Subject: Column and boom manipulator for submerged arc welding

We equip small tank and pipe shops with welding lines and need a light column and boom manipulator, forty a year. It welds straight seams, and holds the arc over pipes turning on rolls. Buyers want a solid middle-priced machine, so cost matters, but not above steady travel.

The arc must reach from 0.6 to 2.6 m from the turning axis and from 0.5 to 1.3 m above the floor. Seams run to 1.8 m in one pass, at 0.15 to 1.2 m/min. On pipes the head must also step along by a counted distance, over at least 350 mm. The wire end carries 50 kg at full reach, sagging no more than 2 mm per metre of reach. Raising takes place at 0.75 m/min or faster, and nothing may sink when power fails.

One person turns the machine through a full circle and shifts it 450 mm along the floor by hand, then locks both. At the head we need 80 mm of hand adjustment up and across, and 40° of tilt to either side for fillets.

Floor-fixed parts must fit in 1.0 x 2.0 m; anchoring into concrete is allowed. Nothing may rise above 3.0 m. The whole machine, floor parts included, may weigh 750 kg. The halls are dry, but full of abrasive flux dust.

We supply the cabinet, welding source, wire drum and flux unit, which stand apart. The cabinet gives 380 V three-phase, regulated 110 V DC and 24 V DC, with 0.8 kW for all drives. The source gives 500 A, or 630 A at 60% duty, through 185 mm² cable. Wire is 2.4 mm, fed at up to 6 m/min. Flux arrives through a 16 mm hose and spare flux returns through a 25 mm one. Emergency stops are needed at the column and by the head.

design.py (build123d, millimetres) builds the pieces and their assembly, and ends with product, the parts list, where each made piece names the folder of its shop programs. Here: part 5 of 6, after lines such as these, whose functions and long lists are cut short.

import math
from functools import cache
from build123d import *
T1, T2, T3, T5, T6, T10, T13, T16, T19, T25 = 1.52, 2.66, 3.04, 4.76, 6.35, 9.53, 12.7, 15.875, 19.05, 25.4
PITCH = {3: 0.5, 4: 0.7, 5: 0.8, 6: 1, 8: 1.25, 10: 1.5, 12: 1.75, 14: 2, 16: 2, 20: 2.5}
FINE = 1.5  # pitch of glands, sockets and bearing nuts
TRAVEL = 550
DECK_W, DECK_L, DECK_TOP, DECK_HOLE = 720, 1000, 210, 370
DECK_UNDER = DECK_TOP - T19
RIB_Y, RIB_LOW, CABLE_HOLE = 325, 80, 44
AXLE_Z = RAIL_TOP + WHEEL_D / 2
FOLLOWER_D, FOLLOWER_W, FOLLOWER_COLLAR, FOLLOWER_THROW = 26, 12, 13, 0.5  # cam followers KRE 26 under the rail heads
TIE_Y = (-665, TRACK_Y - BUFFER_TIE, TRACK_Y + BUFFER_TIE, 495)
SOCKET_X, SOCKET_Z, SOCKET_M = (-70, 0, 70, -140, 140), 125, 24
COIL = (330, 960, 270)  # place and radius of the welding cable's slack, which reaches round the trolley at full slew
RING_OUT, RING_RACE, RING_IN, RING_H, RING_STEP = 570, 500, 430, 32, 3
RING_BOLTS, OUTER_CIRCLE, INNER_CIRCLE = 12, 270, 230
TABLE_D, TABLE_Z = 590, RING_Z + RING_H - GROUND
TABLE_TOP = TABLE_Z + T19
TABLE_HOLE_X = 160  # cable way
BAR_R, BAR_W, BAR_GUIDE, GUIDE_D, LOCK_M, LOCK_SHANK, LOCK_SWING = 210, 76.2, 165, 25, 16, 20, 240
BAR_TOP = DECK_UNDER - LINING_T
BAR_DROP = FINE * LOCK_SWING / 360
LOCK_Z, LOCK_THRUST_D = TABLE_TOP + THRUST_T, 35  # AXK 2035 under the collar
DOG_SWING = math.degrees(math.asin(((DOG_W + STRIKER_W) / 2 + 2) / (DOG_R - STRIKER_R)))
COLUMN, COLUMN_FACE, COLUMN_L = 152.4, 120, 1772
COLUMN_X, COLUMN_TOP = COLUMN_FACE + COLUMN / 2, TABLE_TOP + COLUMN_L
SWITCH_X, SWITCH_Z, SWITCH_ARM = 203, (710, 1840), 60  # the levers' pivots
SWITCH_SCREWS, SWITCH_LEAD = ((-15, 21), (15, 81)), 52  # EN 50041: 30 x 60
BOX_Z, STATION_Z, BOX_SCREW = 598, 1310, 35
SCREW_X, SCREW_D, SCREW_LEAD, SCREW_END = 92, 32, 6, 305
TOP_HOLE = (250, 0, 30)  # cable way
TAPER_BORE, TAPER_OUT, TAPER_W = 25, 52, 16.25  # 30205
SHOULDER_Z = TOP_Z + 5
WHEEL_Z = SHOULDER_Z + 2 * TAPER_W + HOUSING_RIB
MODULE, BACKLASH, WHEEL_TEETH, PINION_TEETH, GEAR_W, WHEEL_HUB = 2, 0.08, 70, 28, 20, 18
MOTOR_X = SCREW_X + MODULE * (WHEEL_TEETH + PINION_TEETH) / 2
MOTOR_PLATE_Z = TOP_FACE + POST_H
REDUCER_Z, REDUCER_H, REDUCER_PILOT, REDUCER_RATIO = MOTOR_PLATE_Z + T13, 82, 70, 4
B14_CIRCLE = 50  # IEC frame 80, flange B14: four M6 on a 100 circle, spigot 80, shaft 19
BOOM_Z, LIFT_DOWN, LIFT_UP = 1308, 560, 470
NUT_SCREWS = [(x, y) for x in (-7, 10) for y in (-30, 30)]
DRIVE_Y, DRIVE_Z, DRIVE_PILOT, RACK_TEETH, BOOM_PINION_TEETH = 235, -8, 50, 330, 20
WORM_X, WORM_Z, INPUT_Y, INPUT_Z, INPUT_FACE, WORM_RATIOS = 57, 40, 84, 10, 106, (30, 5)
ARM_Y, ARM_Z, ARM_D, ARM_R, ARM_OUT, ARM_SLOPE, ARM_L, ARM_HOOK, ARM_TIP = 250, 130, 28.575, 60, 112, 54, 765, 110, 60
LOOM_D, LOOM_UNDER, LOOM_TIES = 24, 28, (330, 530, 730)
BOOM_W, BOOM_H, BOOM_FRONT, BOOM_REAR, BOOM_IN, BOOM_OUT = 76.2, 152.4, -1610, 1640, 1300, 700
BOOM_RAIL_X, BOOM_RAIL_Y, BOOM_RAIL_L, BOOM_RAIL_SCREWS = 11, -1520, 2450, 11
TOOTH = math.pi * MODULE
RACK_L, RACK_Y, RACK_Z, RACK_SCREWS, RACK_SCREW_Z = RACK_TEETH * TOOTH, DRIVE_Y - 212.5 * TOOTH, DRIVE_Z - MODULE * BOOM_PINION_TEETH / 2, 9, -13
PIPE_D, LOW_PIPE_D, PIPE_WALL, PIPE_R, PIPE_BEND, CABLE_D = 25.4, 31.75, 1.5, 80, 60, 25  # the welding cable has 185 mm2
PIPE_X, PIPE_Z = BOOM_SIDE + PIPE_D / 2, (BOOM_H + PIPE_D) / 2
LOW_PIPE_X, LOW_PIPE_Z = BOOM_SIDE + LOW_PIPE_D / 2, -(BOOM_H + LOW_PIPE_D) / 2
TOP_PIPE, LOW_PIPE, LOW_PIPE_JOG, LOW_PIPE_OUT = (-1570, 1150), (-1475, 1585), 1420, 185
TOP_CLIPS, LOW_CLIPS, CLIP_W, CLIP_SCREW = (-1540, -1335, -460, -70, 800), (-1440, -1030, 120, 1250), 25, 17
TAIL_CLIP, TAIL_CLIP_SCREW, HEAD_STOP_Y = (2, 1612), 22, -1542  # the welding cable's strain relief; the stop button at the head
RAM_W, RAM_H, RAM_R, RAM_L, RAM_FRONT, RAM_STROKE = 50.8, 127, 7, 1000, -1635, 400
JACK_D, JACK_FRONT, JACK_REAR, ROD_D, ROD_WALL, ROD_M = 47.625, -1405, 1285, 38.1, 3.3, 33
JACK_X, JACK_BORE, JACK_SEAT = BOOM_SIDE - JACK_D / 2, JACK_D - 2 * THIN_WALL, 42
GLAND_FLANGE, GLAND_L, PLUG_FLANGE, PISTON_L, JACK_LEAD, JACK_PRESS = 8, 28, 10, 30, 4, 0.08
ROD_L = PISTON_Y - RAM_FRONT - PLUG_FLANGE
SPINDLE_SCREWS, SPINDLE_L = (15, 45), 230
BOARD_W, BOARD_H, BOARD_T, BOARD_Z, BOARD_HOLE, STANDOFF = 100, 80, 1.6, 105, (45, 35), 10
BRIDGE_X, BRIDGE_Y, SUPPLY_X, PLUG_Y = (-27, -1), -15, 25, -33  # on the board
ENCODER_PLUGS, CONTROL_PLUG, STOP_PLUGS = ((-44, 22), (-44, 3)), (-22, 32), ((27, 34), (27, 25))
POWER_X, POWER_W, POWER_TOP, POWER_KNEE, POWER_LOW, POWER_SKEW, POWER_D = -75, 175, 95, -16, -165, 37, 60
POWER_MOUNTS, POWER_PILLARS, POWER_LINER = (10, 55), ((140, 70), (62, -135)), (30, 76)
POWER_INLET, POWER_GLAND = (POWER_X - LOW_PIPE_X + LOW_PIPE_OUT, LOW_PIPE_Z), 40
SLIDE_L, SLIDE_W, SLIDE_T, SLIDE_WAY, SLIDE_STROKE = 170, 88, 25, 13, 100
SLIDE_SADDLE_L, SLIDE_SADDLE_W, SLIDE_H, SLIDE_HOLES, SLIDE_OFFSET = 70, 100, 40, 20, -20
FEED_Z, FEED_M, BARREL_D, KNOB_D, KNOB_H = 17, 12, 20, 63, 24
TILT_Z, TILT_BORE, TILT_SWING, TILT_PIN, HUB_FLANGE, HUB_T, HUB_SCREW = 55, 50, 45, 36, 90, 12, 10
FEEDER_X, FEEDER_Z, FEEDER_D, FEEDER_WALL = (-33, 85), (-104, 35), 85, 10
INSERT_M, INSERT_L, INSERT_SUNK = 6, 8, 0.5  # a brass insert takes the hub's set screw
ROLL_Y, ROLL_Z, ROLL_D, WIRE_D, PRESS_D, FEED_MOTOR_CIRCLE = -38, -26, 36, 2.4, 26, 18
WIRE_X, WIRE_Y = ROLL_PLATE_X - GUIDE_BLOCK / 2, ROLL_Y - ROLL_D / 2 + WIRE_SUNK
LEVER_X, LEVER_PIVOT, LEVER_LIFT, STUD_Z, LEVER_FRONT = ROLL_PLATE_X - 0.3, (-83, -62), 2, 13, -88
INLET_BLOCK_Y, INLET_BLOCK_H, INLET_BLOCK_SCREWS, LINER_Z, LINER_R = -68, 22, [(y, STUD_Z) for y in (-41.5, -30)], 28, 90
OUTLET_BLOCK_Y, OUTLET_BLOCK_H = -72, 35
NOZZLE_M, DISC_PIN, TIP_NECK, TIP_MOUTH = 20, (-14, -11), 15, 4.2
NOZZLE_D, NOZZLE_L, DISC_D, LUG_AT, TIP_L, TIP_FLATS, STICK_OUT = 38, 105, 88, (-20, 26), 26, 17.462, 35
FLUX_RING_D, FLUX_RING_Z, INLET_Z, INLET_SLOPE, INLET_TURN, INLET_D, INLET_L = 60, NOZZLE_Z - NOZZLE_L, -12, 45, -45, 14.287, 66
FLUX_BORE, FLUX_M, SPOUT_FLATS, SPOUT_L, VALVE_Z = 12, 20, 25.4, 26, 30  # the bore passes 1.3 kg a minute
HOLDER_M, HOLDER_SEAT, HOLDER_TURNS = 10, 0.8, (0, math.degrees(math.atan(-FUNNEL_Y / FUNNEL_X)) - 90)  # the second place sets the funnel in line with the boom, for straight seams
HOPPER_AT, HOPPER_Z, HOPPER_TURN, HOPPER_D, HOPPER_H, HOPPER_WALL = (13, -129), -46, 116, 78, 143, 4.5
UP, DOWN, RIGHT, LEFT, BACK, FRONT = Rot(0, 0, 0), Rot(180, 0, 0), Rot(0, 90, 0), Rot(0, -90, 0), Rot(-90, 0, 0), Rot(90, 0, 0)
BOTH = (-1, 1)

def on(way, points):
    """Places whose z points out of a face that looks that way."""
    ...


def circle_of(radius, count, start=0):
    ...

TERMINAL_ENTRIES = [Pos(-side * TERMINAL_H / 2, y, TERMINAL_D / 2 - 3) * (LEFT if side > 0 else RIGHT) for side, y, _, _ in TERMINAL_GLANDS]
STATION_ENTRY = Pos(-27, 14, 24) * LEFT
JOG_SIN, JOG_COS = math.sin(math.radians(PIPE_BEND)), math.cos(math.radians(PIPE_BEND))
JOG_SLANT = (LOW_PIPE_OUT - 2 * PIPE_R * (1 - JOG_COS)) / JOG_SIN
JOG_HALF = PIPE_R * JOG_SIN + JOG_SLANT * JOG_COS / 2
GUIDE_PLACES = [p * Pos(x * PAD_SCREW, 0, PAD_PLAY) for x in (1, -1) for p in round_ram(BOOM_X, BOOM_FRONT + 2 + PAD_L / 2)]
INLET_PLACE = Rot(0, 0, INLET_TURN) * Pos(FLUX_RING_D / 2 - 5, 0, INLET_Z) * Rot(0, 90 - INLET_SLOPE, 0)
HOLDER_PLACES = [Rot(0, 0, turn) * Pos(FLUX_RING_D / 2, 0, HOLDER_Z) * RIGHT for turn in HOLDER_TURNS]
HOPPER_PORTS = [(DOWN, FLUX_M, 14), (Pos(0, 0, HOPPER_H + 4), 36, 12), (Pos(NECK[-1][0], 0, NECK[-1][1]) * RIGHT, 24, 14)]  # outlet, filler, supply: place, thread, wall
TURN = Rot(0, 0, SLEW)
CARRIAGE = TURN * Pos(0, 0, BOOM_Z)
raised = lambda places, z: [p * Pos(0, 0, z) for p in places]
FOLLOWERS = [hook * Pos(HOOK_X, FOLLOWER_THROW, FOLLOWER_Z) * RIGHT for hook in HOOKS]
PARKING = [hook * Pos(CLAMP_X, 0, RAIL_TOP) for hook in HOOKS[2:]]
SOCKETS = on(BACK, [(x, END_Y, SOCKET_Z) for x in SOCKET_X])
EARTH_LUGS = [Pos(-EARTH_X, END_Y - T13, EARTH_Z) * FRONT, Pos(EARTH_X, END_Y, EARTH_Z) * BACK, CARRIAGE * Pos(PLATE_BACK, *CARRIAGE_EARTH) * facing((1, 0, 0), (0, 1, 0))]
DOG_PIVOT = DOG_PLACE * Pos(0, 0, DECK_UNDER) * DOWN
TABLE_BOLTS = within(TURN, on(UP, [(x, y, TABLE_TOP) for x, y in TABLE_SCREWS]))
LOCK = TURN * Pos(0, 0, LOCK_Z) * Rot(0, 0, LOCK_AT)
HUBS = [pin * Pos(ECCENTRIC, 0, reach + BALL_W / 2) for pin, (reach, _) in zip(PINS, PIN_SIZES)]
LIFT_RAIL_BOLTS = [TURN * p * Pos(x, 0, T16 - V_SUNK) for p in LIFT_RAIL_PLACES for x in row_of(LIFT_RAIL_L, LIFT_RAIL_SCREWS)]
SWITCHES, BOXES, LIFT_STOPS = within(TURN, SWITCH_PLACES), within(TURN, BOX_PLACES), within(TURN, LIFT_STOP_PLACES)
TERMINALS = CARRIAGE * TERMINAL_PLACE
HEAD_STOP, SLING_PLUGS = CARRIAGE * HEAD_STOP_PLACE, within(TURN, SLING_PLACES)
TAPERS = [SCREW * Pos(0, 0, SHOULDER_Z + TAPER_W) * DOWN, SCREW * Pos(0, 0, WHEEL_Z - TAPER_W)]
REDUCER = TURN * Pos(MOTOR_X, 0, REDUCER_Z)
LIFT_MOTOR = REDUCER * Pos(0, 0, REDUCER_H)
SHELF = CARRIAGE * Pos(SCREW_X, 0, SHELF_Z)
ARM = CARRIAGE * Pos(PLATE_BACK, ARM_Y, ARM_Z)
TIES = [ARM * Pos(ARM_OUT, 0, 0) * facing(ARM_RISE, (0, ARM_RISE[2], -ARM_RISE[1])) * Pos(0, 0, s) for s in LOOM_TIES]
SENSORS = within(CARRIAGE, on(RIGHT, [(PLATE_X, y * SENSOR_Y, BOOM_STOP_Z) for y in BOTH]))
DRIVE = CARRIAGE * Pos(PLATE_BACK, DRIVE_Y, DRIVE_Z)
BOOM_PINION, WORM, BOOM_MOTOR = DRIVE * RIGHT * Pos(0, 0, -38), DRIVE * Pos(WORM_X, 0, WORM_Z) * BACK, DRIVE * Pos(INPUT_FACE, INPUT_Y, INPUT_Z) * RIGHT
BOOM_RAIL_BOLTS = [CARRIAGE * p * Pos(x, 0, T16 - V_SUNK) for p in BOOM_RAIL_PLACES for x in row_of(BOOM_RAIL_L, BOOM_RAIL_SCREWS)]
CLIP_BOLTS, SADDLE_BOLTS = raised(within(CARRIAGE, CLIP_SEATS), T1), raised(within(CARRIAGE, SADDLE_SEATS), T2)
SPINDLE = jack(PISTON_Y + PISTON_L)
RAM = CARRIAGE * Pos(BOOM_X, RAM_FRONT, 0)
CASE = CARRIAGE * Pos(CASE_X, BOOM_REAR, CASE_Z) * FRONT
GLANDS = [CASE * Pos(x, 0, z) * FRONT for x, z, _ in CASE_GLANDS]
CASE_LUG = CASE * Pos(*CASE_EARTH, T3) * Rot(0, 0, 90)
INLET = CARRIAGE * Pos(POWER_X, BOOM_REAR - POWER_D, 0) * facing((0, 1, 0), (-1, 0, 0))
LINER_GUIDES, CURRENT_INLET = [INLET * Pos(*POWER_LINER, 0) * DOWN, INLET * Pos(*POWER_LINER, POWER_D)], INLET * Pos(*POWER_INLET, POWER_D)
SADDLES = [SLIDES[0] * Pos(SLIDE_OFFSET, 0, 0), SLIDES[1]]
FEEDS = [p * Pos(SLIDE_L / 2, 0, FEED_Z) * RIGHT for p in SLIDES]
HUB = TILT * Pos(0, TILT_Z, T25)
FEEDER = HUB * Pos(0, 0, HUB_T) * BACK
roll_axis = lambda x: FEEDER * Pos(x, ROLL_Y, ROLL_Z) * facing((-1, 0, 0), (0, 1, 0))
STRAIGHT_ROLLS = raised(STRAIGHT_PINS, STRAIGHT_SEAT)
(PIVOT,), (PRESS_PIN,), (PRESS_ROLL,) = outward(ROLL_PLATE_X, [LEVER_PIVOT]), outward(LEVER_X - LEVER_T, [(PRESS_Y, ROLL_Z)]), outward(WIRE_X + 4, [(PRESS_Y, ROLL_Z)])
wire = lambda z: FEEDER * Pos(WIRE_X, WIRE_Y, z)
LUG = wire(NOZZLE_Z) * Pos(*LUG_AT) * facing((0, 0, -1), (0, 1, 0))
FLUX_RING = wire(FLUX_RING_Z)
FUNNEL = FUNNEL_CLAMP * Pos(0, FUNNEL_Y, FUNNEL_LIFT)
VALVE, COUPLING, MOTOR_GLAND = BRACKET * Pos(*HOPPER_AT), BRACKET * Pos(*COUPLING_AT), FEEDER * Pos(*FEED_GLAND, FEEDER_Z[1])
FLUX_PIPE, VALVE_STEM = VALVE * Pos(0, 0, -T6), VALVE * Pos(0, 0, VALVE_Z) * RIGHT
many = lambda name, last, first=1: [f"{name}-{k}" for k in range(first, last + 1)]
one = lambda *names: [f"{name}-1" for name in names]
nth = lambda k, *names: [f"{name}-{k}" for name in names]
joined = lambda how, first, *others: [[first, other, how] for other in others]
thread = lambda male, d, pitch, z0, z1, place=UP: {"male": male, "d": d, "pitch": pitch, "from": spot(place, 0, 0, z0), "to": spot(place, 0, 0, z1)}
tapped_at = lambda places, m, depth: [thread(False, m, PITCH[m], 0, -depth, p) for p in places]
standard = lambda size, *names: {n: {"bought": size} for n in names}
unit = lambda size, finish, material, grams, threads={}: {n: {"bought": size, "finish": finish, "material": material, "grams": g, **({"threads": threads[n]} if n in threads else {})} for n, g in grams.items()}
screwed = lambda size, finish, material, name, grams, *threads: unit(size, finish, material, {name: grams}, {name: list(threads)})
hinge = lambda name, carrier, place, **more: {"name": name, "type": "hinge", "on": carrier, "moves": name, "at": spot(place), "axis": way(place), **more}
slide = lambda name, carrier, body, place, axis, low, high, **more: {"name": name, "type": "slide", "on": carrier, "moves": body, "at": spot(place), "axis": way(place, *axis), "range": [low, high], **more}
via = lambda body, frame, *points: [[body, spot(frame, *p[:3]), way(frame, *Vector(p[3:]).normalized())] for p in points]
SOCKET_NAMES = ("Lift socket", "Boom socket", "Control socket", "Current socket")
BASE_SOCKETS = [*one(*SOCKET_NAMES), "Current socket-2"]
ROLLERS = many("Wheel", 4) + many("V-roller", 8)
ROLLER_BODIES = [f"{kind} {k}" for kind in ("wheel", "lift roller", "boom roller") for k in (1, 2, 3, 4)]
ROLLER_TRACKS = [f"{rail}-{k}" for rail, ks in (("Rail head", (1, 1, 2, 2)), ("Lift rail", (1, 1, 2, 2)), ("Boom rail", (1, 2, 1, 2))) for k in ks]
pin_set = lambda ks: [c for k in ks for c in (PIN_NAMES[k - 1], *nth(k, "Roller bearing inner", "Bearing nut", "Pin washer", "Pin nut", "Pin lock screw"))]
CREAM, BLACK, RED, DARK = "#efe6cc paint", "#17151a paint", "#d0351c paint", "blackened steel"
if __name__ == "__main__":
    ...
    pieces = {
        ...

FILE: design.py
        **standard("ISO2338 8x30", "Tilt pin"), **standard("ISO2338 4x12", "Disc pin"), **screwed("hexagon flange bolt DIN 6921 M5 x 8", DARK, "steel", "Saddle bolt", 3, thread(True, 5, PITCH[5], 0, -8)),
        **standard("BEARING 6204", "Foot bearing inner", "Foot bearing outer"), **standard("BEARING 6000", "Pressure bearing inner", "Pressure bearing outer"),
        **standard("BEARING 6800", "Straightener bearing inner", "Straightener bearing outer"),
        **unit("needle thrust bearing AXK 2035 with two washers AS 2035", "steel", "steel", {"Lock bearing washer": 5, "Lock bearing": 10}),
        **unit("needle thrust bearing AXK 1226 with two washers AS 1226", "steel", "steel", {"Slide bearing washer": 3, "Slide bearing": 6}),
        **unit("cam follower KRE 26 PP: sealed needle bearing on a stud with an eccentric collar", "steel", "steel", {"Hook roller stud": 35, "Hook roller": 30}, {"Hook roller stud": [thread(True, 10, 1, -11, -23)]}),
        **unit("double-row ball bearing 3204-2RS, 20 x 47 x 20.6", "steel", "steel", {"Roller bearing inner": 75, "Roller bearing outer": 85}),
        **unit("tapered roller bearing 30205, 25 x 52 x 16.25", "steel", "steel", {"Taper bearing cone": 105, "Taper bearing cup": 50}),
        **unit("circlip DIN 472 47 x 1.75", DARK, "spring steel", {"Circlip": 7}), **unit("circlip DIN 471 20 x 1.2", DARK, "spring steel", {"Lock circlip": 1.3}),
        **unit("circlip DIN 471 10 x 1", DARK, "spring steel", {"Pressure circlip": 0.3}), **unit("spring washer DIN 137 B M10, pressed flat", "zinc steel", "spring steel", {"Lug washer": 2}),
        **unit("crossed-roller slewing ring bearing 570 x 430 x 32 with lip seals", BLACK, "steel", {"Slewing ring inner": 11800, "Slewing ring outer": 12400},
               {"Slewing ring outer": tapped_at(on(UP, [(x, y, RING_H) for x, y in circle_of(OUTER_CIRCLE, RING_BOLTS)]), 10, RING_H - RING_STEP)}),
        **unit("lead screw set Tr32 x 6, ends machined, with bronze flange nut and safety nut", "steel", "steel", {"Lift screw": 9500, "Lift nut": 720, "Safety nut": 260},
               {"Lift screw": [thread(True, TAPER_BORE, FINE, 0, 12, Pos(0, 0, WHEEL_Z + WHEEL_HUB + GEAR_W - SHOULDER_Z))], "Lift nut": tapped_at(on(UP, NUT_SCREWS), 6, 16)}),
        **unit("planetary reducer 4:1, 40 N m, for IEC 80 B14", "dark grey paint", "steel", {"Lift reducer": 2100, "Lift reducer output": 750, "Lift reducer input": 250},
               {"Lift reducer": tapped_at(on(DOWN, circle_of(B14_CIRCLE, 4, 45)), 6, 12)}),
        **unit("three-phase brake motor 380 V 0.55 kW 1400 rpm, IEC 80 B14, with thermal protector", "#4d6b8a paint", "aluminium", {"Lift motor": 9800, "Lift rotor": 3400}, {"Lift motor": tapped_at(on(DOWN, circle_of(B14_CIRCLE, 4)), 6, 13)}),
        **unit("double worm reducer 150:1, size 030/040, self-locking, with output shaft", "#4d6b8a paint", "aluminium", {"Boom reducer": 2900, "Boom reducer output": 750, "Boom reducer worm": 450, "Boom reducer input": 150},
               {"Boom reducer": tapped_at(on(RIGHT, [(INPUT_FACE, INPUT_Y + y, INPUT_Z + z) for y, z in circle_of(44, 2)]), 5, 8)}),
        **unit("DC motor 110 V 120 W 1500 rpm with tachometer", "#4d6b8a paint", "steel", {"Boom motor": 2500, "Boom rotor": 1100}),
        **unit("spindle drive 24 V 60 W: DC motor, encoder, planetary gearbox, two geared limit switches, thrust bearings and lead screw Tr16 x 4 with nut and end collar", "steel", "steel", {"Spindle drive": 1050, "Spindle": 620, "Spindle nut": 380},
               {"Spindle drive": tapped_at(on(RIGHT, [(JACK_BORE / 2, 0, z) for z in SPINDLE_SCREWS]), 5, 8), "Spindle nut": [thread(True, ROD_M, FINE, 0, -20)]}),
        **unit("DC motor 24 V 40 W with encoder and planetary gearbox, 55 rpm", "steel", "steel", {"Feed motor": 680, "Feed motor shaft": 70}, {"Feed motor": tapped_at(on(UP, circle_of(FEED_MOTOR_CIRCLE, 4, 45)), 4, 9)}),
        **unit("roller lever limit switch, EN 50041, 24 V", "#b9b4a4 paint", "aluminium", {"Limit switch": 220, "Switch lever": 35}),
        **screwed("inductive limit sensor M12, flush, 4 mm range, 24 V, normally closed", "nickel", "brass", "Boom limit sensor", 30, thread(True, 12, 1, 0, T19)),
        **unit("junction box IP65 with terminals and glands, 70 deep", CREAM, "aluminium", {"Column junction box": 380}),
        **unit("junction box IP65 120 x 110 x 70 with 40 terminals in two decks and six glands", "grey paint", "aluminium", {"Carriage junction box": 850}),
        **unit("emergency stop button in an IP65 box, two NC contacts", "#c0281e plastic", "PC", {"Emergency stop station": 190}),
        **unit("emergency stop button in an IP65 box with a gland M12, two NC contacts", "#c0281e plastic", "PC", {"Head stop station": 195}),
        **{k: v for n, kind in zip(SOCKET_NAMES, ("380 V 16 A", "110 V DC 10 A", "24 V DC 10 A", "for welding current, insulated, 630 A"))
           for k, v in screwed(f"keyed power inlet socket {kind}, M24", "black plastic", "PA6", n, 90, thread(True, SOCKET_M, FINE, 0, -T13)).items()},
        **unit("ribbed conduit bush for 25.4 mm tube", "black plastic", "HDPE", {"Pipe bush": 2}), **unit("ribbed conduit bush for 31.75 mm tube", "black plastic", "PA6", {"Low pipe bush": 3}),
        **unit("ribbed plug for 28.6 mm tube", "black plastic", "HDPE", {"Arm plug": 6}), **unit("ribbed plug for a 48 mm hole", "#5d5348 plastic", "HDPE", {"Sling hole plug": 8}),
        **unit("ribbed cable bush for a 54 mm hole", "black plastic", "HDPE", {"Hose bush": 4}), **unit("lined P-clip for 25 mm cable", "zinc steel", "steel", {"Cable clip": 25}),
        **unit("ribbed cable bush for a 44 mm hole", "black plastic", "HDPE", {"Cable bush": 5}), **unit("ribbed edge bush for 152 x 76 mm tube", "black plastic", "HDPE", {"Boom plug": 28}),
        **unit("cable tie 7.6 x 200", "black plastic", "PA6", {"Cable tie": 3}), **unit("brake lining 60 x 18 x 3", "#5b4a3a plastic", "bakelite", {"Brake lining": 6}),
        **screwed("rubber buffer 30 x 20 with a stud M8", "black rubber", "rubber", "Buffer", 30, thread(True, 8, PITCH[8], 0, -20)),
        **unit("ball valve M20 x 1.5, male and female, 12 mm bore, with butterfly handle and seat friction", "brass", "brass", {"Flux valve": 190, "Valve handle": 25},
               {"Flux valve": [thread(False, FLUX_M, FINE, 0, 16), thread(True, FLUX_M, FINE, 0, 11, Pos(0, 0, HOPPER_Z - FEEDER_Z[0]))]}),
        **unit("thermal gap pad 38 x 25 x 2.5, 5 W/mK, self-adhesive", "grey rubber", "silicone", {"Thermal pad": 7}),
        **unit("sintered filter disc 30 x 2, 10 micron", "bronze", "phosphor bronze", {"Vent filter": 8}),
        **screwed("cable gland M40 with strain relief", "black plastic", "PA6", "Welding cable gland", 35, thread(True, POWER_GLAND, FINE, 0, -9)),
        **screwed("conduit gland M24 for 20 mm hose", "black plastic", "PA6", "Jack hose gland", 12, thread(True, 24, FINE, 0, -9)),
        **screwed("cable gland M32", "black plastic", "PA6", "Loom gland", 20, thread(True, 32, FINE, 0, -9)),
        **screwed("cable gland M16 for 9 mm", "black plastic", "PA6", "Small gland", 7, thread(True, 16, FINE, 0, -9)),
        **screwed("cable gland M12 for 6 mm", "black plastic", "PA6", "Stop lead gland", 4, thread(True, 12, FINE, 0, -9)),
        **screwed("guide bush M16 with a 10 mm bore", "black plastic", "PA6", "Hose guide", 7, thread(True, 16, FINE, 0, -9)),
        **unit("crimped end for 8 mm wire liner, 10 mm shank", "brass", "brass", {"Liner fitting": 16}),
        **screwed("hose fitting M24 for 16 mm hose", "nickel", "brass", "Return fitting", 70, thread(True, 24, FINE, 0, -9)),
        **{k: v for m in (12, 16, 24, 32, POWER_GLAND) for k, v in screwed(f"gland locknut M{m} x 1.5", "nickel", "brass", f"Gland nut M{m}", m // 2, thread(False, m, FINE, 0, 4)).items()},
        **screwed("hexagon pillar M3 x 10", "nickel", "brass", "Board pillar", 2, thread(False, 3, PITCH[3], 0, STANDOFF)),
        **screwed("hexagon pillar M5 x 57", "zinc steel", "steel", "Lid pillar", 20, *tapped_at([DOWN, Pos(0, 0, POWER_D - 2 * T1)], 5, 15)),
        **screwed("star knob screw DIN 6336 M10 x 50 with a brass tip", "black plastic", "steel", "Parking screw", 60, thread(True, 10, PITCH[10], 0, 50)),
        **screwed("star knob screw DIN 6336 M6 x 16", "brass", "brass", "Ring knob", 40, thread(True, 6, PITCH[6], 0, 16)),
        **screwed("shoulder screw ISO 7379 10 x 16, M8", DARK, "steel", "Dog pivot", 24, thread(True, 8, PITCH[8], 0, -12)),
        **screwed("shoulder screw ISO 7379 8 x 25, M6", DARK, "steel", "Nut screw", 17, thread(True, 6, PITCH[6], 0, -9)),
        **screwed("shoulder screw ISO 7379 8 x 13, M6", DARK, "steel", "Lever pivot", 12, thread(True, 6, PITCH[6], 0, -9)),
        **screwed("self-locking set screw M6 x 10 with a nylon patch, flat point", DARK, "steel", "Ram guide screw", 1.4, thread(True, 6, PITCH[6], 0, -10)),
        **screwed("slotted threaded insert M4 in M6 x 8", "brass", "brass", "Roll insert", 1, thread(True, INSERT_M, PITCH[INSERT_M], 0, -INSERT_L), thread(False, 4, PITCH[4], 0, -INSERT_L)),
        **screwed("self-locking bearing locknut M25 x 1.5", "steel", "steel", "Locknut", 35, thread(False, TAPER_BORE, FINE, 0, 8)),
        **screwed("bulkhead hose coupling M24 for 22 and 25 mm suction hose", "aluminium", "aluminium", "Hose coupling", 90, thread(True, SOCKET_M, FINE, 0, -T6 - 2)),
        **unit("parallel key DIN 6885 8 x 7 x 28", "steel", "steel", {"Gear key": 12}), **unit("parallel key DIN 6885 6 x 6 x 28", "steel", "steel", {"Lift pinion key": 8}),
        **unit("parallel key DIN 6885 6 x 6 x 25", "steel", "steel", {"Boom pinion key": 7}), **unit("parallel key DIN 6885 3 x 3 x 20", "steel", "steel", {"Roll key": 1.4}),
        **unit("cable lug 185 mm2, M10", "copper", "copper", {"Cable lug": 120}), **unit("earth ring lug 10 mm2, M6", "copper", "copper", {"Earth lug": 6}),
        **unit("submerged arc welding wire 2.4 mm", "copper", "steel", {"Welding wire": 12}),
    }
    for name in ("Guard screw", "Earth screw", "Box screw", "Hood screw", "Clip screw", "Saddle bolt", "Spindle drive screw", "Stand screw", "Case screw", "Inlet screw", "Lid screw", "Cover screw"):
        pieces[name]["bought"] += " with a nylon patch DIN 267-28"  # they clamp thin metal, and stretch too little to stay tight without it
    pieces["Circlip"]["flexible"] = pieces["Cable tie"]["flexible"] = True
    pieces["Valve handle"]["finish"], pieces["Turntable screw"]["finish"] = RED, "zinc steel"
    for name in ("Lift nut", "Safety nut", "Spindle nut"):
        pieces[name].update(finish="bronze", material="phosphor bronze")
    for name, threads in {
        "Turntable": [thread(False, 16, FINE, 0, T19, Pos(0, y * BAR_GUIDE, 0)) for y in BOTH], "Guide bolt": [thread(True, 16, FINE, -2.5, -18.5)],
        "Clamp bar": [thread(False, LOCK_M, FINE, 0, -T25)], "Lock bolt": [thread(True, LOCK_M, FINE, 0, 45, Pos(0, 0, BAR_TOP - T25 - 4 - LOCK_Z))],
        "Jack rod": [thread(False, ROD_M, FINE, 0, -23, p) for p in (DOWN, Pos(0, 0, ROD_L))], "Rod plug": [thread(True, ROD_M, FINE, PLUG_FLANGE + 2.5, PLUG_FLANGE + 20), thread(False, 12, PITCH[12], 0, 30)],
        "Barrel nut": tapped_at([Pos(BARREL_D / 2, 0, FEED_Z) * RIGHT], FEED_M, BARREL_D), "Slide screw": [thread(True, FEED_M, PITCH[FEED_M], -22, -143.5), thread(True, 8, PITCH[8], 3 - SLIDE_L, -SLIDE_L - 14)],
        "Outlet block": [thread(False, NOZZLE_M, FINE, -OUTLET_BLOCK_H / 2, OUTLET_BLOCK_H / 2)], "Contact tube": [thread(True, NOZZLE_M, FINE, 8, T13 + 24), *tapped_at([Pos(0, 0, -NOZZLE_L) * DOWN], 12, 18)],
        "Contact tip": [thread(True, 12, PITCH[12], 2.65, TIP_NECK)], "Flux pipe": [thread(True, FLUX_M, FINE, 2.5, T6 + 15)],
        "Flux ring": [thread(False, HOLDER_M, 1, -HOLDER_SEAT, -7.5, p) for p in HOLDER_PLACES], "Holder rod": [thread(True, HOLDER_M, 1, -2, -7.5)],
        "Hopper": [thread(False, m, FINE, 0, -wall, place) for place, m, wall in HOPPER_PORTS], "Hopper cap": [thread(True, 36, FINE, -2.5, -9)],
    }.items():
        pieces[name]["threads"] = threads

    bodies = {
        "track": one("Bed"),
        "trolley": [*one("Deck", "Front plate", "Rear plate", "Slewing ring inner", "Dog pivot", "Dog washer", "Cable bush"), *many("Guard screw", 8),
                    *[c for n in ("Side plate", "Rib", "Wheel guard", "Dog stop", "Earth lug", "Earth screw") for c in many(n, 2)],
                    *[c for n in ("Rail hook", "Hook roller stud", "Hook roller washer", "Hook roller nut") for c in many(n, 4)], *many("Hook bolt", 8), *BASE_SOCKETS, *many("Ring screw", RING_BOLTS), *pin_set(range(1, 5))],
        **{body: [ROLLERS[k], *nth(k + 1, "Roller bearing outer", "Circlip")] for k, body in enumerate(ROLLER_BODIES)},
        **{f"parking screw {k}": [f"Parking screw-{k}"] for k in (1, 2)},
        **{f"hook roller {k}": [f"Hook roller-{k}"] for k in (1, 2, 3, 4)},
        "slew dog": one("Slew dog"),
        "column": [*one("Turntable", "Slewing ring outer", "Column", "Column cap", "Column junction box", "Emergency stop station", "Foot bracket", "Foot bearing outer", "Top plate", "Bearing housing", "Motor plate", "Lift reducer", "Lift motor"),
                   "Cable bush-2", "Lock bearing washer-1", *many("Turntable screw", len(TABLE_BOLTS)), *many("Lift rail screw", len(LIFT_RAIL_BOLTS)),
                   *[c for n in ("Guide bolt", "Lift rail", "Lift stop", "Lift stop screw", "Limit switch", "Taper bearing cup", "Hood half") for c in many(n, 2)],
                   *[c for n in ("Sling hole plug", "Switch screw", "Box screw", "Foot screw", "Top plate screw", "Housing screw", "Motor post", "Post screw", "Reducer screw", "Motor screw", "Hood screw") for c in many(n, 4)]],
        "slew lock": one("Lock bolt", "Lock lever", "Lock bearing", "Lock circlip"),
        "clamp bar": ["Clamp bar-1", *many("Brake lining", 2)],
        **{f"switch lever {k}": [f"Switch lever-{k}"] for k in (1, 2)},
        "lift screw": [*one("Lift screw", "Foot bearing inner", "Lift gear", "Gear key", "Locknut"), *many("Taper bearing cone", 2)],
        "lift pinion": one("Lift reducer output", "Lift pinion", "Lift pinion key", "Pinion set screw"),
        "lift rotor": one("Lift rotor", "Lift reducer input"),
        "carriage": [*one("Carriage plate", "Nut shelf", "Switch cam", "Stop finger", "Pinion guard", "Cable arm", "Arm foot", "Arm plug", "Lift nut", "Safety nut", "Nut pad", "Carriage junction box", "Boom reducer", "Boom motor"),
                     *nth(3, "Earth lug", "Earth screw"), *many("Box screw", 6, 5), *many("Cable tie", len(TIES)),
                     *[c for n in ("Roller block", "Nut screw", "Nut washer", "Arm screw", "Drive screw") for c in many(n, 4)], *[c for n in ("Boom stop screw", "Boom limit sensor", "Boom motor screw") for c in many(n, 2)], *pin_set(range(5, 13))],
        "boom pinion": [*one("Boom reducer output", "Boom pinion", "Boom pinion key"), "Pinion set screw-2"],
        "boom worm": one("Boom reducer worm"),
        "boom rotor": one("Boom rotor", "Boom reducer input"),
        "boom": [*one("Boom", "Boom plug", "Small gland", "Rack", "Top pipe", "Low pipe", "Jack tube", "Jack bush", "Jack cap", "Spindle drive", "Ram wiper", "Case stand", "Case chassis", "Case cover", "Jack hose gland", "Loom gland",
                      "Stop lead gland", "Welding cable gland", "Gland nut M12", "Gland nut M24", "Gland nut M32", "Gland nut M40", "Driver board", "Heat block", "Thermal pad", "Head stop station", "Inlet box", "Inlet lid", "Cable clip", "Earth nut"),
                 *nth(4, "Earth lug", "Earth screw"), *many("Box screw", 8, 7), *many("Ram guide", len(GUIDE_PLACES)), *many("Ram guide screw", len(GUIDE_PLACES)), *many("Pipe clip", len(TOP_CLIPS)), *many("Low pipe clip", len(LOW_CLIPS)),
                 *many("Boom rail screw", len(BOOM_RAIL_BOLTS)), *many("Rack screw", RACK_SCREWS), *many("Clip screw", len(CLIP_BOLTS)), *many("Saddle bolt", 6), *many("Board screw", 8),
                 *[c for n in ("Boom rail", "Boom dog", "Spindle drive screw", "Pipe bush", "Low pipe bush", "Hose guide", "Inlet spacer", "Inlet screw", "Lid pillar", "Heat block screw") for c in many(n, 2)],
                 *[c for n in ("Jack saddle", "Gland nut M16") for c in many(n, 3)], *[c for n in ("Stand screw", "Dog screw", "Case screw", "Board pillar", "Lid screw") for c in many(n, 4)]],
        "spindle": one("Spindle"),
        "ram": [*one("Ram", "Ram plate", "Hose bush", "Jack rod", "Rod plug", "Rod screw", "Spindle nut", "Slide base", "Slide bearing washer"), *many("Ram shoe", 6), *many("Shoe shim", 6), *many("Shoe screw", 12), *many("Slide bolt", 4)],
        "height saddle": [*one("Slide saddle", "Gib", "Barrel nut"), *many("Gib screw", 2), *many("Gib locknut", 2), *nth(2, "Slide base", "Slide bearing washer"), *many("Slide bolt", 8, 5)],
        "cross saddle": [*nth(2, "Slide saddle", "Gib", "Barrel nut"), *many("Gib screw", 4, 3), *many("Gib locknut", 4, 3), *many("Slide bolt", 12, 9), *one("Tilt clamp", "Tilt pin", "Pinch screw", "Hub keeper")],
        **{f"{name} knob": nth(k, "Slide screw", "Slide bearing", "Slide washer", "Slide locknut", "Slide knob", "Knob set screw") for k, name in ((1, "height"), (2, "cross"))},
        "head": [*one("Tilt hub", "Feeder case", "Feeder cover", "Motor insulator", "Roll plate", "Feed motor", "Outlet block", "Inlet block", "Liner fitting", "Lever pivot", "Pressure stud", "Pressure spring", "Pressure knob", "Current disc", "Cable lug",
                      "Lug washer", "Lug bolt", "Contact tube", "Contact tip", "Flux ring", "Flux inlet", "Ring knob", "Holder rod", "Funnel clamp", "Suction funnel", "Hopper bracket", "Flux pipe", "Flux valve", "Hose coupling",
                      "Disc pin", "Wire guide", "Nozzle sleeve", "Hopper", "Hopper cap", "Vent filter", "Return fitting"), "Small gland-2",
                 *[c for n in ("Hub washer", "Hub screw", "Cover screw", "Roll plate screw", "Feed motor screw", "Block screw") for c in many(n, 4)],
                 *[c for n in ("Straightener pin", "Straightener bearing inner", "Straightener screw", "Guide set screw", "Funnel set screw", "Bracket screw") for c in many(n, 2)]],
        "feed roll": [*one("Feed motor shaft", "Roll key", "Roll hub", "Roll insert", "Feed roll", "Roll set screw"), *many("Roll screw", 3)],
        **{f"straightener {k}": [f"Straightener bearing outer-{k}"] for k in (1, 2)},
        "pressure lever": one("Pressure lever", "Pressure pin", "Pressure bearing inner", "Pressure circlip"),
        "flux valve": one("Valve handle"),
        "pressure roll": one("Pressure bearing outer"),
        "wire": one("Welding wire"),
    }

    # All welds are MIG, but those on the hood, the cable arm, the pipes and the jack, which are TIG
    # Screws and nuts that have no lock of their own, and both ends of the jack rod, are set with medium threadlocker
    joins = [
        *[j for k in (1, 2) for j in joined("weld", f"Rail-{k}", f"Rail head-{k}", *many("Tie", len(TIE_Y)))], *joined("weld", "Bed-1", *many("Tie", len(TIE_Y))),
        *joined("weld", "Tie-2", *many("Buffer block", 2)), *joined("weld", "Tie-3", *many("Buffer block", 4, 3)),
        *joined("weld", "Deck-1", *many("Side plate", 2), *many("Rib", 2), *many("Dog stop", 2), *one("Front plate", "Rear plate")),
        *[j for k in (1, 2) for j in joined("weld", f"Side plate-{k}", *many("Rib", 2), *one("Front plate", "Rear plate"))],
        *joined("weld", "Column-1", *one("Turntable", "Column cap"), *many("Lift stop", 2)),
        *joined("weld", "Carriage plate-1", *many("Roller block", 4), *one("Nut shelf", "Switch cam", "Stop finger", "Pinion guard")),
        *joined("weld", "Boom-1", "Case stand-1", *many("Inlet spacer", 2)),
        ["Hood half-1", "Hood half-2", "weld"], ["Cable arm-1", "Arm foot-1", "weld"], ["Ram-1", "Ram plate-1", "weld"],
        *joined("weld", "Top pipe-1", *many("Pipe clip", len(TOP_CLIPS))), *joined("weld", "Low pipe-1", *many("Low pipe clip", len(LOW_CLIPS))),
        *joined("weld", "Jack tube-1", *many("Jack saddle", 3)),
        *joined("solder", "Flux ring-1", "Flux inlet-1"),  # silver-brazed with a torch
        *[[roller, f"Roller bearing outer-{k}", "press"] for k, roller in enumerate(ROLLERS, 1)],
        *[[roller, f"Circlip-{k}", "snap"] for k, roller in enumerate(ROLLERS, 1)], ["Lock circlip-1", "Lock bolt-1", "snap"], ["Pressure circlip-1", "Pressure pin-1", "snap"],
        *[[*one(a, b), "press"] for a, b in (("Foot bearing inner", "Lift screw"), ("Jack bush", "Jack tube"), ("Jack cap", "Jack tube"), ("Tilt pin", "Tilt clamp"), ("Pressure bearing inner", "Pressure pin"),
                                             ("Arm plug", "Cable arm"), ("Boom plug", "Boom"), ("Hose bush", "Ram"), ("Disc pin", "Outlet block"), ("Nozzle sleeve", "Contact tube"))],
        *[[*nth(k, "Straightener bearing inner", "Straightener pin"), "press"] for k in (1, 2)], *joined("press", "Column-1", *many("Sling hole plug", 4)),
        ["Cable bush-1", "Rib-2", "press"], ["Cable bush-2", "Turntable-1", "press"], *joined("press", "Top pipe-1", *many("Pipe bush", 2)), *joined("press", "Low pipe-1", *many("Low pipe bush", 2)),
        *joined("press", "Bearing housing-1", *many("Taper bearing cup", 2)),
        ["Foot bearing outer-1", "Foot bracket-1", "press"],  # a push fit, H7, so that it follows the screw's length
        *joined("press", "Lift screw-1", *many("Taper bearing cone", 2)),  # a push fit, j6, so that the locknut can set their play
        *[[*one(a, b), "glue"] for a, b in (("Lock lever", "Lock bolt"), ("Pressure pin", "Pressure lever"), ("Vent filter", "Hopper cap"), ("Ram wiper", "Boom"), ("Thermal pad", "Heat block"))],
        ["Roll insert-1", "Roll hub-1", "glue"],  # screwed in with epoxy
        *[[*nth(k, "Barrel nut", "Slide saddle"), "glue"] for k in (1, 2)],  # the compound sets once the screw has lined the nut up
        *joined("glue", "Clamp bar-1", *many("Brake lining", 2)), *joined("clamp", "Cable arm-1", *many("Cable tie", len(TIES))),
    ]

    WIRE_RUN = round(LINER_Z - FLUX_RING_Z + TIP_L, -1)  # until the drawn length of the endless wire has left the head
    HALF_SLIDE, FREE = SLIDE_STROKE / 2, {"parking screw 1": 360, "parking screw 2": 360}
    joints = [
        slide("travel", "track", "trolley", Pos(0, 0, AXLE_Z), (0, -1, 0), 0, TRAVEL, after=FREE, holds_by=["Parking screw-1", "Rail head-1"]),
        {**hinge("slew", "trolley", Pos(0, 0, TABLE_Z), range=[-180, 180], after={"slew lock": LOCK_SWING}, holds_by=one("Brake lining", "Deck")), "moves": "column"},
        slide("lift", "column", "carriage", SHELF, (0, 0, 1), -LIFT_DOWN, LIFT_UP),
        slide("boom", "carriage", "boom", CARRIAGE * Pos(BOOM_RAIL_X, 0, 0), (0, -1, 0), -BOOM_IN, BOOM_OUT),
        slide("ram", "boom", "ram", RAM, (0, -1, 0), 0, RAM_STROKE),
        slide("head height", "ram", "height saddle", SADDLES[0] * Pos(0, 0, FEED_Z), (1, 0, 0), -HALF_SLIDE - SLIDE_OFFSET, HALF_SLIDE - SLIDE_OFFSET),
        slide("head cross", "height saddle", "cross saddle", SADDLES[1] * Pos(0, 0, FEED_Z), (1, 0, 0), -HALF_SLIDE, HALF_SLIDE),
        {**hinge("head tilt", "cross saddle", HUB, range=[-TILT_SWING, TILT_SWING], holds_by=one("Tilt clamp", "Tilt hub")), "moves": "head"},
        slide("wire feed", "head", "wire", wire(ROLL_Z), (0, 0, -1), -WIRE_RUN, WIRE_RUN, comes_out=True),
        *[hinge(body, "trolley" if k < 4 else "carriage", HUBS[k]) for k, body in enumerate(ROLLER_BODIES)],
        *[{**hinge(f"parking screw {k}", "trolley", p, range=[0, 28 * 360], comes_out=True), "type": "screw", "pitch": PITCH[10]} for k, p in enumerate(PARKING, 1)],
        *[hinge(f"hook roller {k}", "trolley", p) for k, p in enumerate(raised(FOLLOWERS, FOLLOWER_W / 2), 1)],
        hinge("slew dog", "trolley", DOG_PIVOT * DOWN, range=[-DOG_SWING, DOG_SWING]),
        hinge("slew lock", "column", LOCK, range=[0, LOCK_SWING]),
        slide("clamp bar", "column", "clamp bar", Pos(0, 0, BAR_TOP), (0, 0, -1), 0, BAR_DROP),
        hinge("switch lever 1", "column", SWITCHES[0] * Pos(0, 0, 20) * DOWN, range=[0, 35]), hinge("switch lever 2", "column", SWITCHES[1] * Pos(0, 0, 20), range=[0, 35]),
        hinge("lift screw", "column", TAPERS[1]), hinge("lift pinion", "column", REDUCER), hinge("lift rotor", "column", LIFT_MOTOR),
        hinge("boom pinion", "carriage", DRIVE * RIGHT), hinge("boom worm", "carriage", WORM), hinge("boom rotor", "carriage", BOOM_MOTOR),
        hinge("spindle", "boom", SPINDLE), hinge("height knob", "ram", FEEDS[0]), hinge("cross knob", "height saddle", FEEDS[1]),
        hinge("feed roll", "head", roll_axis(WIRE_X)), hinge("pressure lever", "head", PIVOT * DOWN, range=[0, LEVER_LIFT]), hinge("pressure roll", "pressure lever", PRESS_ROLL),
        *[hinge(f"straightener {k}", "head", p) for k, p in enumerate(STRAIGHT_ROLLS, 1)],
        hinge("flux valve", "head", VALVE_STEM, range=[0, 90], holds_by=one("Valve handle", "Flux valve")),
    ]

    stops = [{"joint": joint, "at": at, "between": pair} for joint, at, pair in (
        ("travel", 0, one("Front plate", "Buffer")), ("travel", TRAVEL, ["Rear plate-1", "Buffer-3"]),
        ("slew dog", -DOG_SWING, one("Slew dog", "Dog stop")), ("slew dog", DOG_SWING, ["Slew dog-1", "Dog stop-2"]),
        ("lift", -LIFT_DOWN, one("Stop finger", "Lift stop screw")), ("lift", LIFT_UP, ["Stop finger-1", "Lift stop screw-2"]),
        ("boom", -BOOM_IN, one("Boom dog", "Boom stop screw")), ("boom", BOOM_OUT, nth(2, "Boom dog", "Boom stop screw")),
        ("ram", 0, one("Spindle nut", "Spindle drive")), ("ram", RAM_STROKE, one("Spindle nut", "Spindle")),
        *[("head height", side * HALF_SLIDE - SLIDE_OFFSET, nth(1, "Barrel nut", "Slide base")) for side in BOTH], *[("head cross", side * HALF_SLIDE, nth(2, "Barrel nut", "Slide base")) for side in BOTH],
        *[("head tilt", side * TILT_SWING, one("Tilt hub", "Tilt pin")) for side in BOTH],
        *[("flux valve", at, one("Valve handle", "Flux valve")) for at in (0, 90)],
        ("pressure lever", 0, one("Pressure bearing outer", "Welding wire")))]
    couples = [
        {"follows": "lift screw", "drive": "lift", "ratio": -360 / SCREW_LEAD, "between": one("Lift screw", "Lift nut"), "unit": True},
        {"follows": "lift pinion", "drive": "lift screw", "ratio": -WHEEL_TEETH / PINION_TEETH, "between": one("Lift pinion", "Lift gear")},
        {"follows": "lift rotor", "drive": "lift pinion", "ratio": REDUCER_RATIO, "between": one("Lift reducer input", "Lift reducer output"), "unit": True},
        {"follows": "boom pinion", "drive": "boom", "ratio": -360 / (BOOM_PINION_TEETH * TOOTH), "between": one("Boom pinion", "Rack")},
        {"follows": "boom worm", "drive": "boom pinion", "ratio": WORM_RATIOS[0], "between": one("Boom reducer worm", "Boom reducer output"), "unit": True},
        {"follows": "boom rotor", "drive": "boom worm", "ratio": WORM_RATIOS[1], "between": one("Boom reducer input", "Boom reducer worm"), "unit": True},
        {"follows": "spindle", "drive": "ram", "ratio": 360 / JACK_LEAD, "between": one("Spindle", "Spindle nut"), "unit": True},
        {"follows": "clamp bar", "drive": "slew lock", "ratio": FINE / 360, "between": one("Clamp bar", "Lock bolt")},
        {"follows": "height knob", "drive": "head height", "ratio": -360 / PITCH[FEED_M], "between": nth(1, "Slide screw", "Barrel nut")},
        {"follows": "cross knob", "drive": "head cross", "ratio": -360 / PITCH[FEED_M], "between": nth(2, "Slide screw", "Barrel nut")},
        {"follows": "feed roll", "drive": "wire feed", "between": one("Feed roll", "Welding wire"), "friction": True},
        {"follows": "pressure roll", "drive": "wire feed", "between": one("Pressure bearing outer", "Welding wire"), "friction": True},
        *[{"follows": f"straightener {k}", "drive": "wire feed", "between": [f"Straightener bearing outer-{k}", "Welding wire-1"], "friction": True} for k in (1, 2)],
        *[{"follows": f"hook roller {k}", "drive": "travel", "between": [f"Hook roller-{k}", f"Rail head-{rail}"], "friction": True} for k, rail in enumerate((1, 2, 1, 2), 1)],
        *[{"follows": body, "drive": ("travel", "lift", "boom")[k // 4], "between": [ROLLERS[k], ROLLER_TRACKS[k]], "friction": True} for k, body in enumerate(ROLLER_BODIES)],
    ]

    # Supply, from the cabinet through the base sockets:
    #   380 V three-phase, 1.6 A, socket 1: lift motor and its brake, from the cabinet's reversing contactor, by the lift cable
    #   110 V DC, 1.5 A, socket 2: boom motor and tachometer, from the cabinet's thyristor drive, by trunk, carriage loom and boom motor cable
    #   24 V DC, 8 A, socket 3: driver board, by control cable, carriage loom and boom loom; its two H-bridges feed the spindle drive (2.5 A, limited to 3.5) by the jack cable
    #     and the feed motor (1.8 A, limited to 2.7) by the head cable, both screened and with cores for the encoder; commands and encoder signals cross the looms as RS-422 pairs
    #   24 V DC, 0.2 A, socket 3: two lift switches, two boom sensors and the spindle drive's two end switches, each blocking one direction; the ram homes on its inner one
    #   24 V DC, 0.3 A, socket 3: both emergency stops in series with the coil of the main contactor, by the same cables; they cut all drives and the arc, and the lift brake sets
    #   protective earth, socket 1: to the inner earth screw, by the white cable from the outer one to the column, by the looms to the earth screws of carriage and boom, and by a core in each motor's cable
    #   welding current, 500 A, or 630 A at 60% duty, in 185 mm2: in at socket 4, out at socket 5, and in one length over the floor and through the low pipe to the current disc;
    #     the feeder is live, and laminate parts it from the slides (tilt hub), the feed motor (motor insulator, roll hub) and the flux ring (nozzle sleeve)
    # The cabinet holds the breaker, the fuses and the motor protection. It stands apart, as do the wire drum and the flux unit, whose pressure tank keeps the hopper full,
    # and whose suction fan, cyclone, slag sieve and filter bag take the spare flux back. Liner and hoses slide with the ram; they are listed as cables, as far as the boom's tail
    BOX = COLUMN_FACE + COLUMN
    below_deck = lambda k, y: [*via("trolley", SOCKETS[k], (0, 0, -T13, 0, 0, -1)), *via("trolley", UP, (y, RIB_Y, SOCKET_Z, 0, -1, 0), (y, 120, SOCKET_Z - 25, 0, -1, 0)),
                               *via("column", TURN, (60, y - 50, 85, 1, 0, 0), (TABLE_HOLE_X, y, DECK_UNDER, 0, 0, 1), (TABLE_HOLE_X, y, TABLE_TOP + 10, 0, 0, 1))]
    to_box = lambda y: via("column", TURN, (BOX - 30, y, BOX_Z, 1, 0, 0), (BOX, y, BOX_Z, 1, 0, 0))
    from_gland = lambda k: via("boom", GLANDS[k], (0, 0, -9, 0, 0, -1))
    to_plug = lambda x, y, high, out=-1: via("boom", CASE, (x, BOARD_Z + y, T3 + STANDOFF + BOARD_T + high, 0, 0, out))
    from_switch = lambda k: via("column", SWITCHES[k], (0, SWITCH_LEAD, 0, 0, 0, -1), (0, SWITCH_LEAD, -12, 0, 0, -1))
    to_terminals = lambda k: via("carriage", TERMINALS * TERMINAL_ENTRIES[k], (0, 0, 22, 0, 0, -1), (0, 0, 0, 0, 0, -1))
    through_gland = lambda k: via("boom", GLANDS[k], (0, 0, -9, 0, 0, 1), (0, 0, 22, 0, 0, 1))
    under_arm = [point for tie in TIES for point in via("carriage", tie, (LOOM_UNDER, 0, 0, 0, 0, 1))]
    to_jack = via("boom", CARRIAGE, (JACK_X + 2, 1485, 70, -0.35, -0.9, -0.25), (JACK_X, JACK_REAR + 8, 0, 0, -1, 0))
    along_boom = lambda x, low: [*via("boom", CARRIAGE, (x, BOOM_REAR + 3, low, 0, -1, 0), (x, RAM_FRONT + RAM_L + 300, low, 0, -1, 0)),
                                    *via("ram", CARRIAGE, (x, RAM_FRONT + RAM_L, low + 8, 0, -1, 0), (x, RAM_FRONT + RAM_STROKE, low + 8, 0, -1, 0))]
    jog = [(LOW_PIPE_X - LOW_PIPE_OUT / 2 + side * out, LOW_PIPE_JOG - side * along, LOW_PIPE_Z, *heading) for side, out, along, heading in (
        (-1, LOW_PIPE_OUT / 2, JOG_HALF, (0, -1, 0)), *[(side, JOG_SLANT * JOG_SIN / 2, JOG_SLANT * JOG_COS / 2, (JOG_SIN, -JOG_COS, 0)) for side in BOTH], (1, LOW_PIPE_OUT / 2, JOG_HALF, (0, -1, 0)))]
    out_of_low_pipe = via("boom", CARRIAGE, (LOW_PIPE_X, LOW_PIPE[0] - 3, LOW_PIPE_Z, 0, -1, 0), (55, -1565, -125, 1, 0, -0.15))
    floor_coil = [(COIL[0] + COIL[2] * x, COIL[1] + COIL[2] * y, CABLE_D * (0.5 + k / 4), -y, x, 0) for k, (x, y) in enumerate(circle_of(1, 4) * 2)]
    cable = lambda d, finish, *runs: {"d": d, "finish": finish, "through": [point for run in runs for point in run]}
    cables = [
        cable(11, "black rubber", below_deck(0, -9), via("column", TURN, (TOP_HOLE[0], 0, COLUMN_TOP - 60, 0, 0, 1), (TOP_HOLE[0], 0, MOTOR_PLATE_Z + T13, 0, 0, 1), (MOTOR_X + 20, 70, REDUCER_Z + 45, -1, 0, 0),
                                                         (MOTOR_X - 100, 20, REDUCER_Z + REDUCER_H + 45, 0, 0, 1))),  # lift cable
        cable(9, "grey rubber", below_deck(1, 2), via("column", TURN, (TABLE_HOLE_X + 15, 2, BOX_Z - 70, 0, 0, 1)), to_box(3)),  # trunk
        cable(9, "grey rubber", below_deck(2, 12), via("column", TURN, (TABLE_HOLE_X + 15, 12, BOX_Z - 70, 0, 0, 1)), to_box(12)),  # control cable
        cable(6, "grey rubber", from_switch(0), via("column", TURN, (SWITCH_X + 5, -30, BOX_Z + 30, 0, 0.3, -1)), to_box(-12)),
        cable(6, "grey rubber", from_switch(1), via("column", TURN, *[(SWITCH_X, -20, z, 0, 0, -1) for z in (SWITCH_Z[1] + 5, BOX_Z + 60)]), to_box(-5)),
        cable(6, "grey rubber", via("column", BOXES[1], (0, 0, 0, 0, 0, -1), (0, 0, -12, 0, 0, -1)), via("column", TURN, *[(BOX - 50, 30, z, 0, 0, -1) for z in (STATION_Z - 50, BOX_Z + 45)], (BOX - 15, -5, BOX_Z + 10, 1, 0, 0), (BOX, -5, BOX_Z + 10, 1, 0, 0))),  # stop station
        cable(10, "#e8dfcf rubber", via("column", TURN, (BOX + 30, 0, BOX_Z - 32, 0, 0, -1), (BOX + 32, -5, 423, 0.2, -0.3, -1)),
              via("trolley", UP, (385, -215, DECK_TOP + 18, 0.8, -0.3, -0.4), (445, -215, DECK_UNDER - 8, 0.4, 0.1, -1), (470, -190, 60, 0.1, 0.4, -1), (480, 0, 5, 0, 1, 0), (470, 500, 5, -0.1, 1, 0), (380, 600, 5, -1, 0.1, 0)),
              via("trolley", EARTH_LUGS[1], (85, 40, 90, 0, -0.6, -1), (26, 0, 6, -1, 0, 0))),  # white cable
        cable(4, "#9db82a plastic", via("trolley", SOCKETS[0], (0, 0, -T13, 0, 0, -1)), via("trolley", EARTH_LUGS[0], (75, 0, 25, -1, 0, 0), (26, 0, 3.7, -1, 0, 0))),  # earth lead
        cable(4, "#9db82a plastic", via("carriage", EARTH_LUGS[2], (26, 0, 3.7, 1, 0, 0)), via("carriage", CARRIAGE, (95, 378, -104, 0.4, 1, 0)), to_terminals(5)),  # carriage earth lead
        cable(14, "#e8dfcf rubber", via("column", TURN, (BOX + 40, 27, BOX_Z, 0, 1, 0), (290, 150, 440, -0.3, 0.5, -1), (215, 270, 380, -1, 1, 0), (178, 330, 570, 0, 0, 1)),
              via("carriage", CARRIAGE, (150, 440, -260, -0.3, 0.1, 1)), to_terminals(3)),  # carriage loom
        cable(8, "black rubber", via("carriage", BOOM_MOTOR, (45, 18, 112, 0, 1, 0)), via("carriage", CARRIAGE, (230, 405, -85, -1, 0.2, -0.5), (140, 416, -118, -1, 0, 0)), to_terminals(4)),  # boom motor cable
        cable(5, "black rubber", via("carriage", SENSORS[1], (0, 0, 55, 0, 0, 1)), via("carriage", CARRIAGE, (135, 190, 76, 0, 1, 0), (135, 300, 76, 0, 1, 0), (116, 392, 110, -0.3, 1, 0)), to_terminals(1)),
        cable(5, "black rubber", via("carriage", SENSORS[0], (0, 0, 55, 0, 0, 1)), via("carriage", CARRIAGE, (128, -132, 78, -0.5, 0.5, 1), (84, -85, 100, -0.1, 1, 0.2), (79, -40, 128, -0.3, 1, 0.4), (68, 0, 134, 0, 1, 0), (79, 40, 128, 0.3, 1, -0.4), (84, 85, 100, 0.1, 1, -0.2), (110, 190, 78, 0, 1, 0), (110, 300, 78, 0, 1, 0),
                                                                                                        (105, 376, 101, 0, 1, 0)), to_terminals(2)),
        cable(LOOM_D, "black rubber", via("carriage", TERMINALS * TERMINAL_ENTRIES[0], (0, 0, 0, 0, 0, 1), (0, 0, 22, 0, 0, 1)), under_arm,
              via("carriage", ARM, (ARM_OUT + 22, 505, 647, 0.3, 0.59, 0.81), (ARM_OUT + 36, 572, 680, 0.05, 1, 0), (ARM_OUT + 30, 654, 610, -0.1, 0.17, -1), (ARM_OUT, 690, 400, 0, 0.08, -1), (ARM_OUT - 10, 740, -100, 0, 0.08, -1), (100, 850, -690, 0, 0.25, -1)),
              via("boom", CARRIAGE, (110, 1300, -795, -0.3, 1, 0), (80, 1530, -560, -0.05, 0.15, 1), (68, 1585, -100, 0, 0, 1)), via("boom", GLANDS[1], (0, 0, 22, 0, 0, -1), (0, 0, -9, 0, 0, -1))),  # boom loom
        *[cable(3, finish, from_gland(1), to_plug(SUPPLY_X + 5.08 * k, PLUG_Y, 12)) for k, finish in enumerate(("red plastic", "blue plastic"))],
        cable(4, "#9db82a plastic", from_gland(1), via("boom", CASE_LUG, (41, -3, 24, 0, 0, -1), (26, 0, 3.7, -1, 0, 0))),  # boom earth lead
        cable(5, "grey rubber", from_gland(1), via("boom", CASE, (30, BOARD_Z, 62, -0.4, 1, 0)), to_plug(CONTROL_PLUG[0] + 11, CONTROL_PLUG[1], 9)),
        cable(4, "yellow plastic", from_gland(1), via("boom", CASE, (42, BOARD_Z, 52, 0, 1, 0)), to_plug(STOP_PLUGS[0][0] + 4, STOP_PLUGS[0][1], 7)),
        *[cable(4, "grey rubber", from_gland(gland), via("boom", CASE, (x + 10, BOARD_Z - 30, 60, 0, 1, 0)), to_plug(x + 4, y, 7)) for gland, (x, y) in zip((0, 2), ENCODER_PLUGS)],
        cable(19, "black rubber", via("boom", GLANDS[0], (0, 0, 22, 0, 0, 1)), to_jack, via("boom", CARRIAGE, (JACK_X, JACK_REAR - 15, 0, 0, -1, 0))),  # jack hose
        cable(9, "grey rubber", to_plug(BRIDGE_X[0], PLUG_Y, 12, 1), through_gland(0), to_jack, via("boom", SPINDLE, (0, 0, SPINDLE_L, 0, 0, -1))),  # jack cable
        cable(9, "black rubber", to_plug(BRIDGE_X[1], PLUG_Y, 12, 1), through_gland(2),
              via("boom", CARRIAGE, (44, 1545, 60, 0.1, 0, -1), (44, 1545, -150, 0, 0, -1), (36, 1640, -270, 0, 1, 0), (22, 1735, -140, 0, 0, 1)),  # slack for the ram
              along_boom(11, -46), via("ram", CARRIAGE, (-19, -1440, 16, 0, -1, 0), (-19, -1562, 16, 0, -1, 0), (20, -1610, 14, 0.94, -0.34, 0), (62, -1680, 35, 0.1, -1, 0.4)), via("head", FEEDER, (55, -8, 92, 0, -1, 0)),
              via("head", MOTOR_GLAND, (0, 0, 22, 0, 0, -1), (0, 0, -12, 0, 0, -1)), via("head", FEEDER, (60, -38, ROLL_Z + 21, 0, 0, -1))),  # head cable
        cable(6, "yellow rubber", to_plug(STOP_PLUGS[1][0] + 4, STOP_PLUGS[1][1], 7, 1), via("boom", CASE, (24, BOARD_Z - 15, 48, 0, -1, 0)), through_gland(3),
              via("boom", CARRIAGE, (38, 1590, 92, -0.4, -1, 0), (PIPE_X + 5, TOP_PIPE[1], PIPE_Z, 0, -1, 0), (PIPE_X + 5, TOP_PIPE[0] - 3, PIPE_Z, 0, -1, 0), (0, -1598, 86, 1, 0, 0), (45, -1555, 86, 0.5, 1, 0)),
              via("boom", HEAD_STOP * STATION_ENTRY, (0, 0, 22, 0, 0, -1), (0, 0, 0, 0, 0, -1))),  # stop lead
        cable(8, "#6b4f3a rubber", via("boom", INLET, (*POWER_LINER, POWER_D + 22, 0, 0, -1), (*POWER_LINER, -22, 0, 0, -1)),
              via("boom", CARRIAGE, *[(PIPE_X - 4, y, PIPE_Z, 0, -1, 0) for y in (TOP_PIPE[1], TOP_PIPE[0] - 3)]),
              via("head", wire(LINER_Z), (0, LINER_R, LINER_R, 0, -1, 0), (0, 0, 0, 0, 0, -1))),  # wire liner
        cable(CABLE_D, "black rubber", via("trolley", SOCKETS[3], (0, 0, -T13, 0, 0, -1)), via("trolley", UP, (-55, 395, 85, 1, 0, 0), (55, 395, 85, 1, 0, 0)), via("trolley", SOCKETS[4], (0, 0, -T13, 0, 0, 1))),  # link
        cable(CABLE_D, "#2a2220 rubber", via("trolley", SOCKETS[4], (0, 0, 28, 0, 0, 1)), via("trolley", UP, (330, 660, 40, 1, 0.1, -0.2), *floor_coil, (620, 1000, 70, -0.1, 1, 0.1), (420, 1330, 130, -0.3, 0.5, 0.8)),
              via("boom", CARRIAGE, (45, 1480, -600, 0, 0.1, 1), (10, 1500, -190, 0, 0, 1), *[(TAIL_CLIP[0], y, -BOOM_H / 2 - T1 - CABLE_D / 2, 0, 1, 0) for y in (TAIL_CLIP[1] - 12, BOOM_REAR + 22)], (-105, 1769, LOW_PIPE_Z, -1, 0, 0)),
              via("boom", CURRENT_INLET, (0, 0, 22, 0, 0, -1)), via("boom", CARRIAGE, *jog), out_of_low_pipe,
              via("ram", CARRIAGE, (200, -1565, -135, 1, 0, 0), (278, -1643, -135, 0, -1, 0), (200, -1721, -135, -1, 0, 0), (40, -1668, -135, -1, 0.1, 0)),  # slack for the ram
              via("head", LUG, (44, 0, CABLE_D / 2, -1, 0, 0))),  # welding cable
        cable(CABLE_D + 5, "#efe6cc rubber", out_of_low_pipe),  # its glass-fibre sleeve
        cable(18, "#e2793f rubber", via("head", FLUX_PIPE, (0, 0, -SPOUT_L, 0, 0, -1)), via("head", FLUX_RING * INLET_PLACE, (0, 0, INLET_L, 0, 0, -1))),  # flux hose
        cable(30, "black rubber", via("head", FUNNEL, (0, 0, 32, 0, 0, 1)), via("head", COUPLING, (0, 0, -22, 0, 0, 1))),  # funnel hose; a longer one, 300 mm, comes with the machine for straight seams
        cable(25, "#3b3d30 rubber", along_boom(-14, -55), via("ram", CARRIAGE, (-14, -1534, -9, 0, -1, 0), (20, -1599, -9, 0.82, -0.57, 0), (90, -1648, 5, 0.8, -0.57, 0.25)),
              via("head", FEEDER, (108, 40, 18, 0, -1, 0.12), (104, 0, 20, 0, -1, 0)), via("head", COUPLING, (0, 0, 40, 0, 0, -1))),  # suction hose
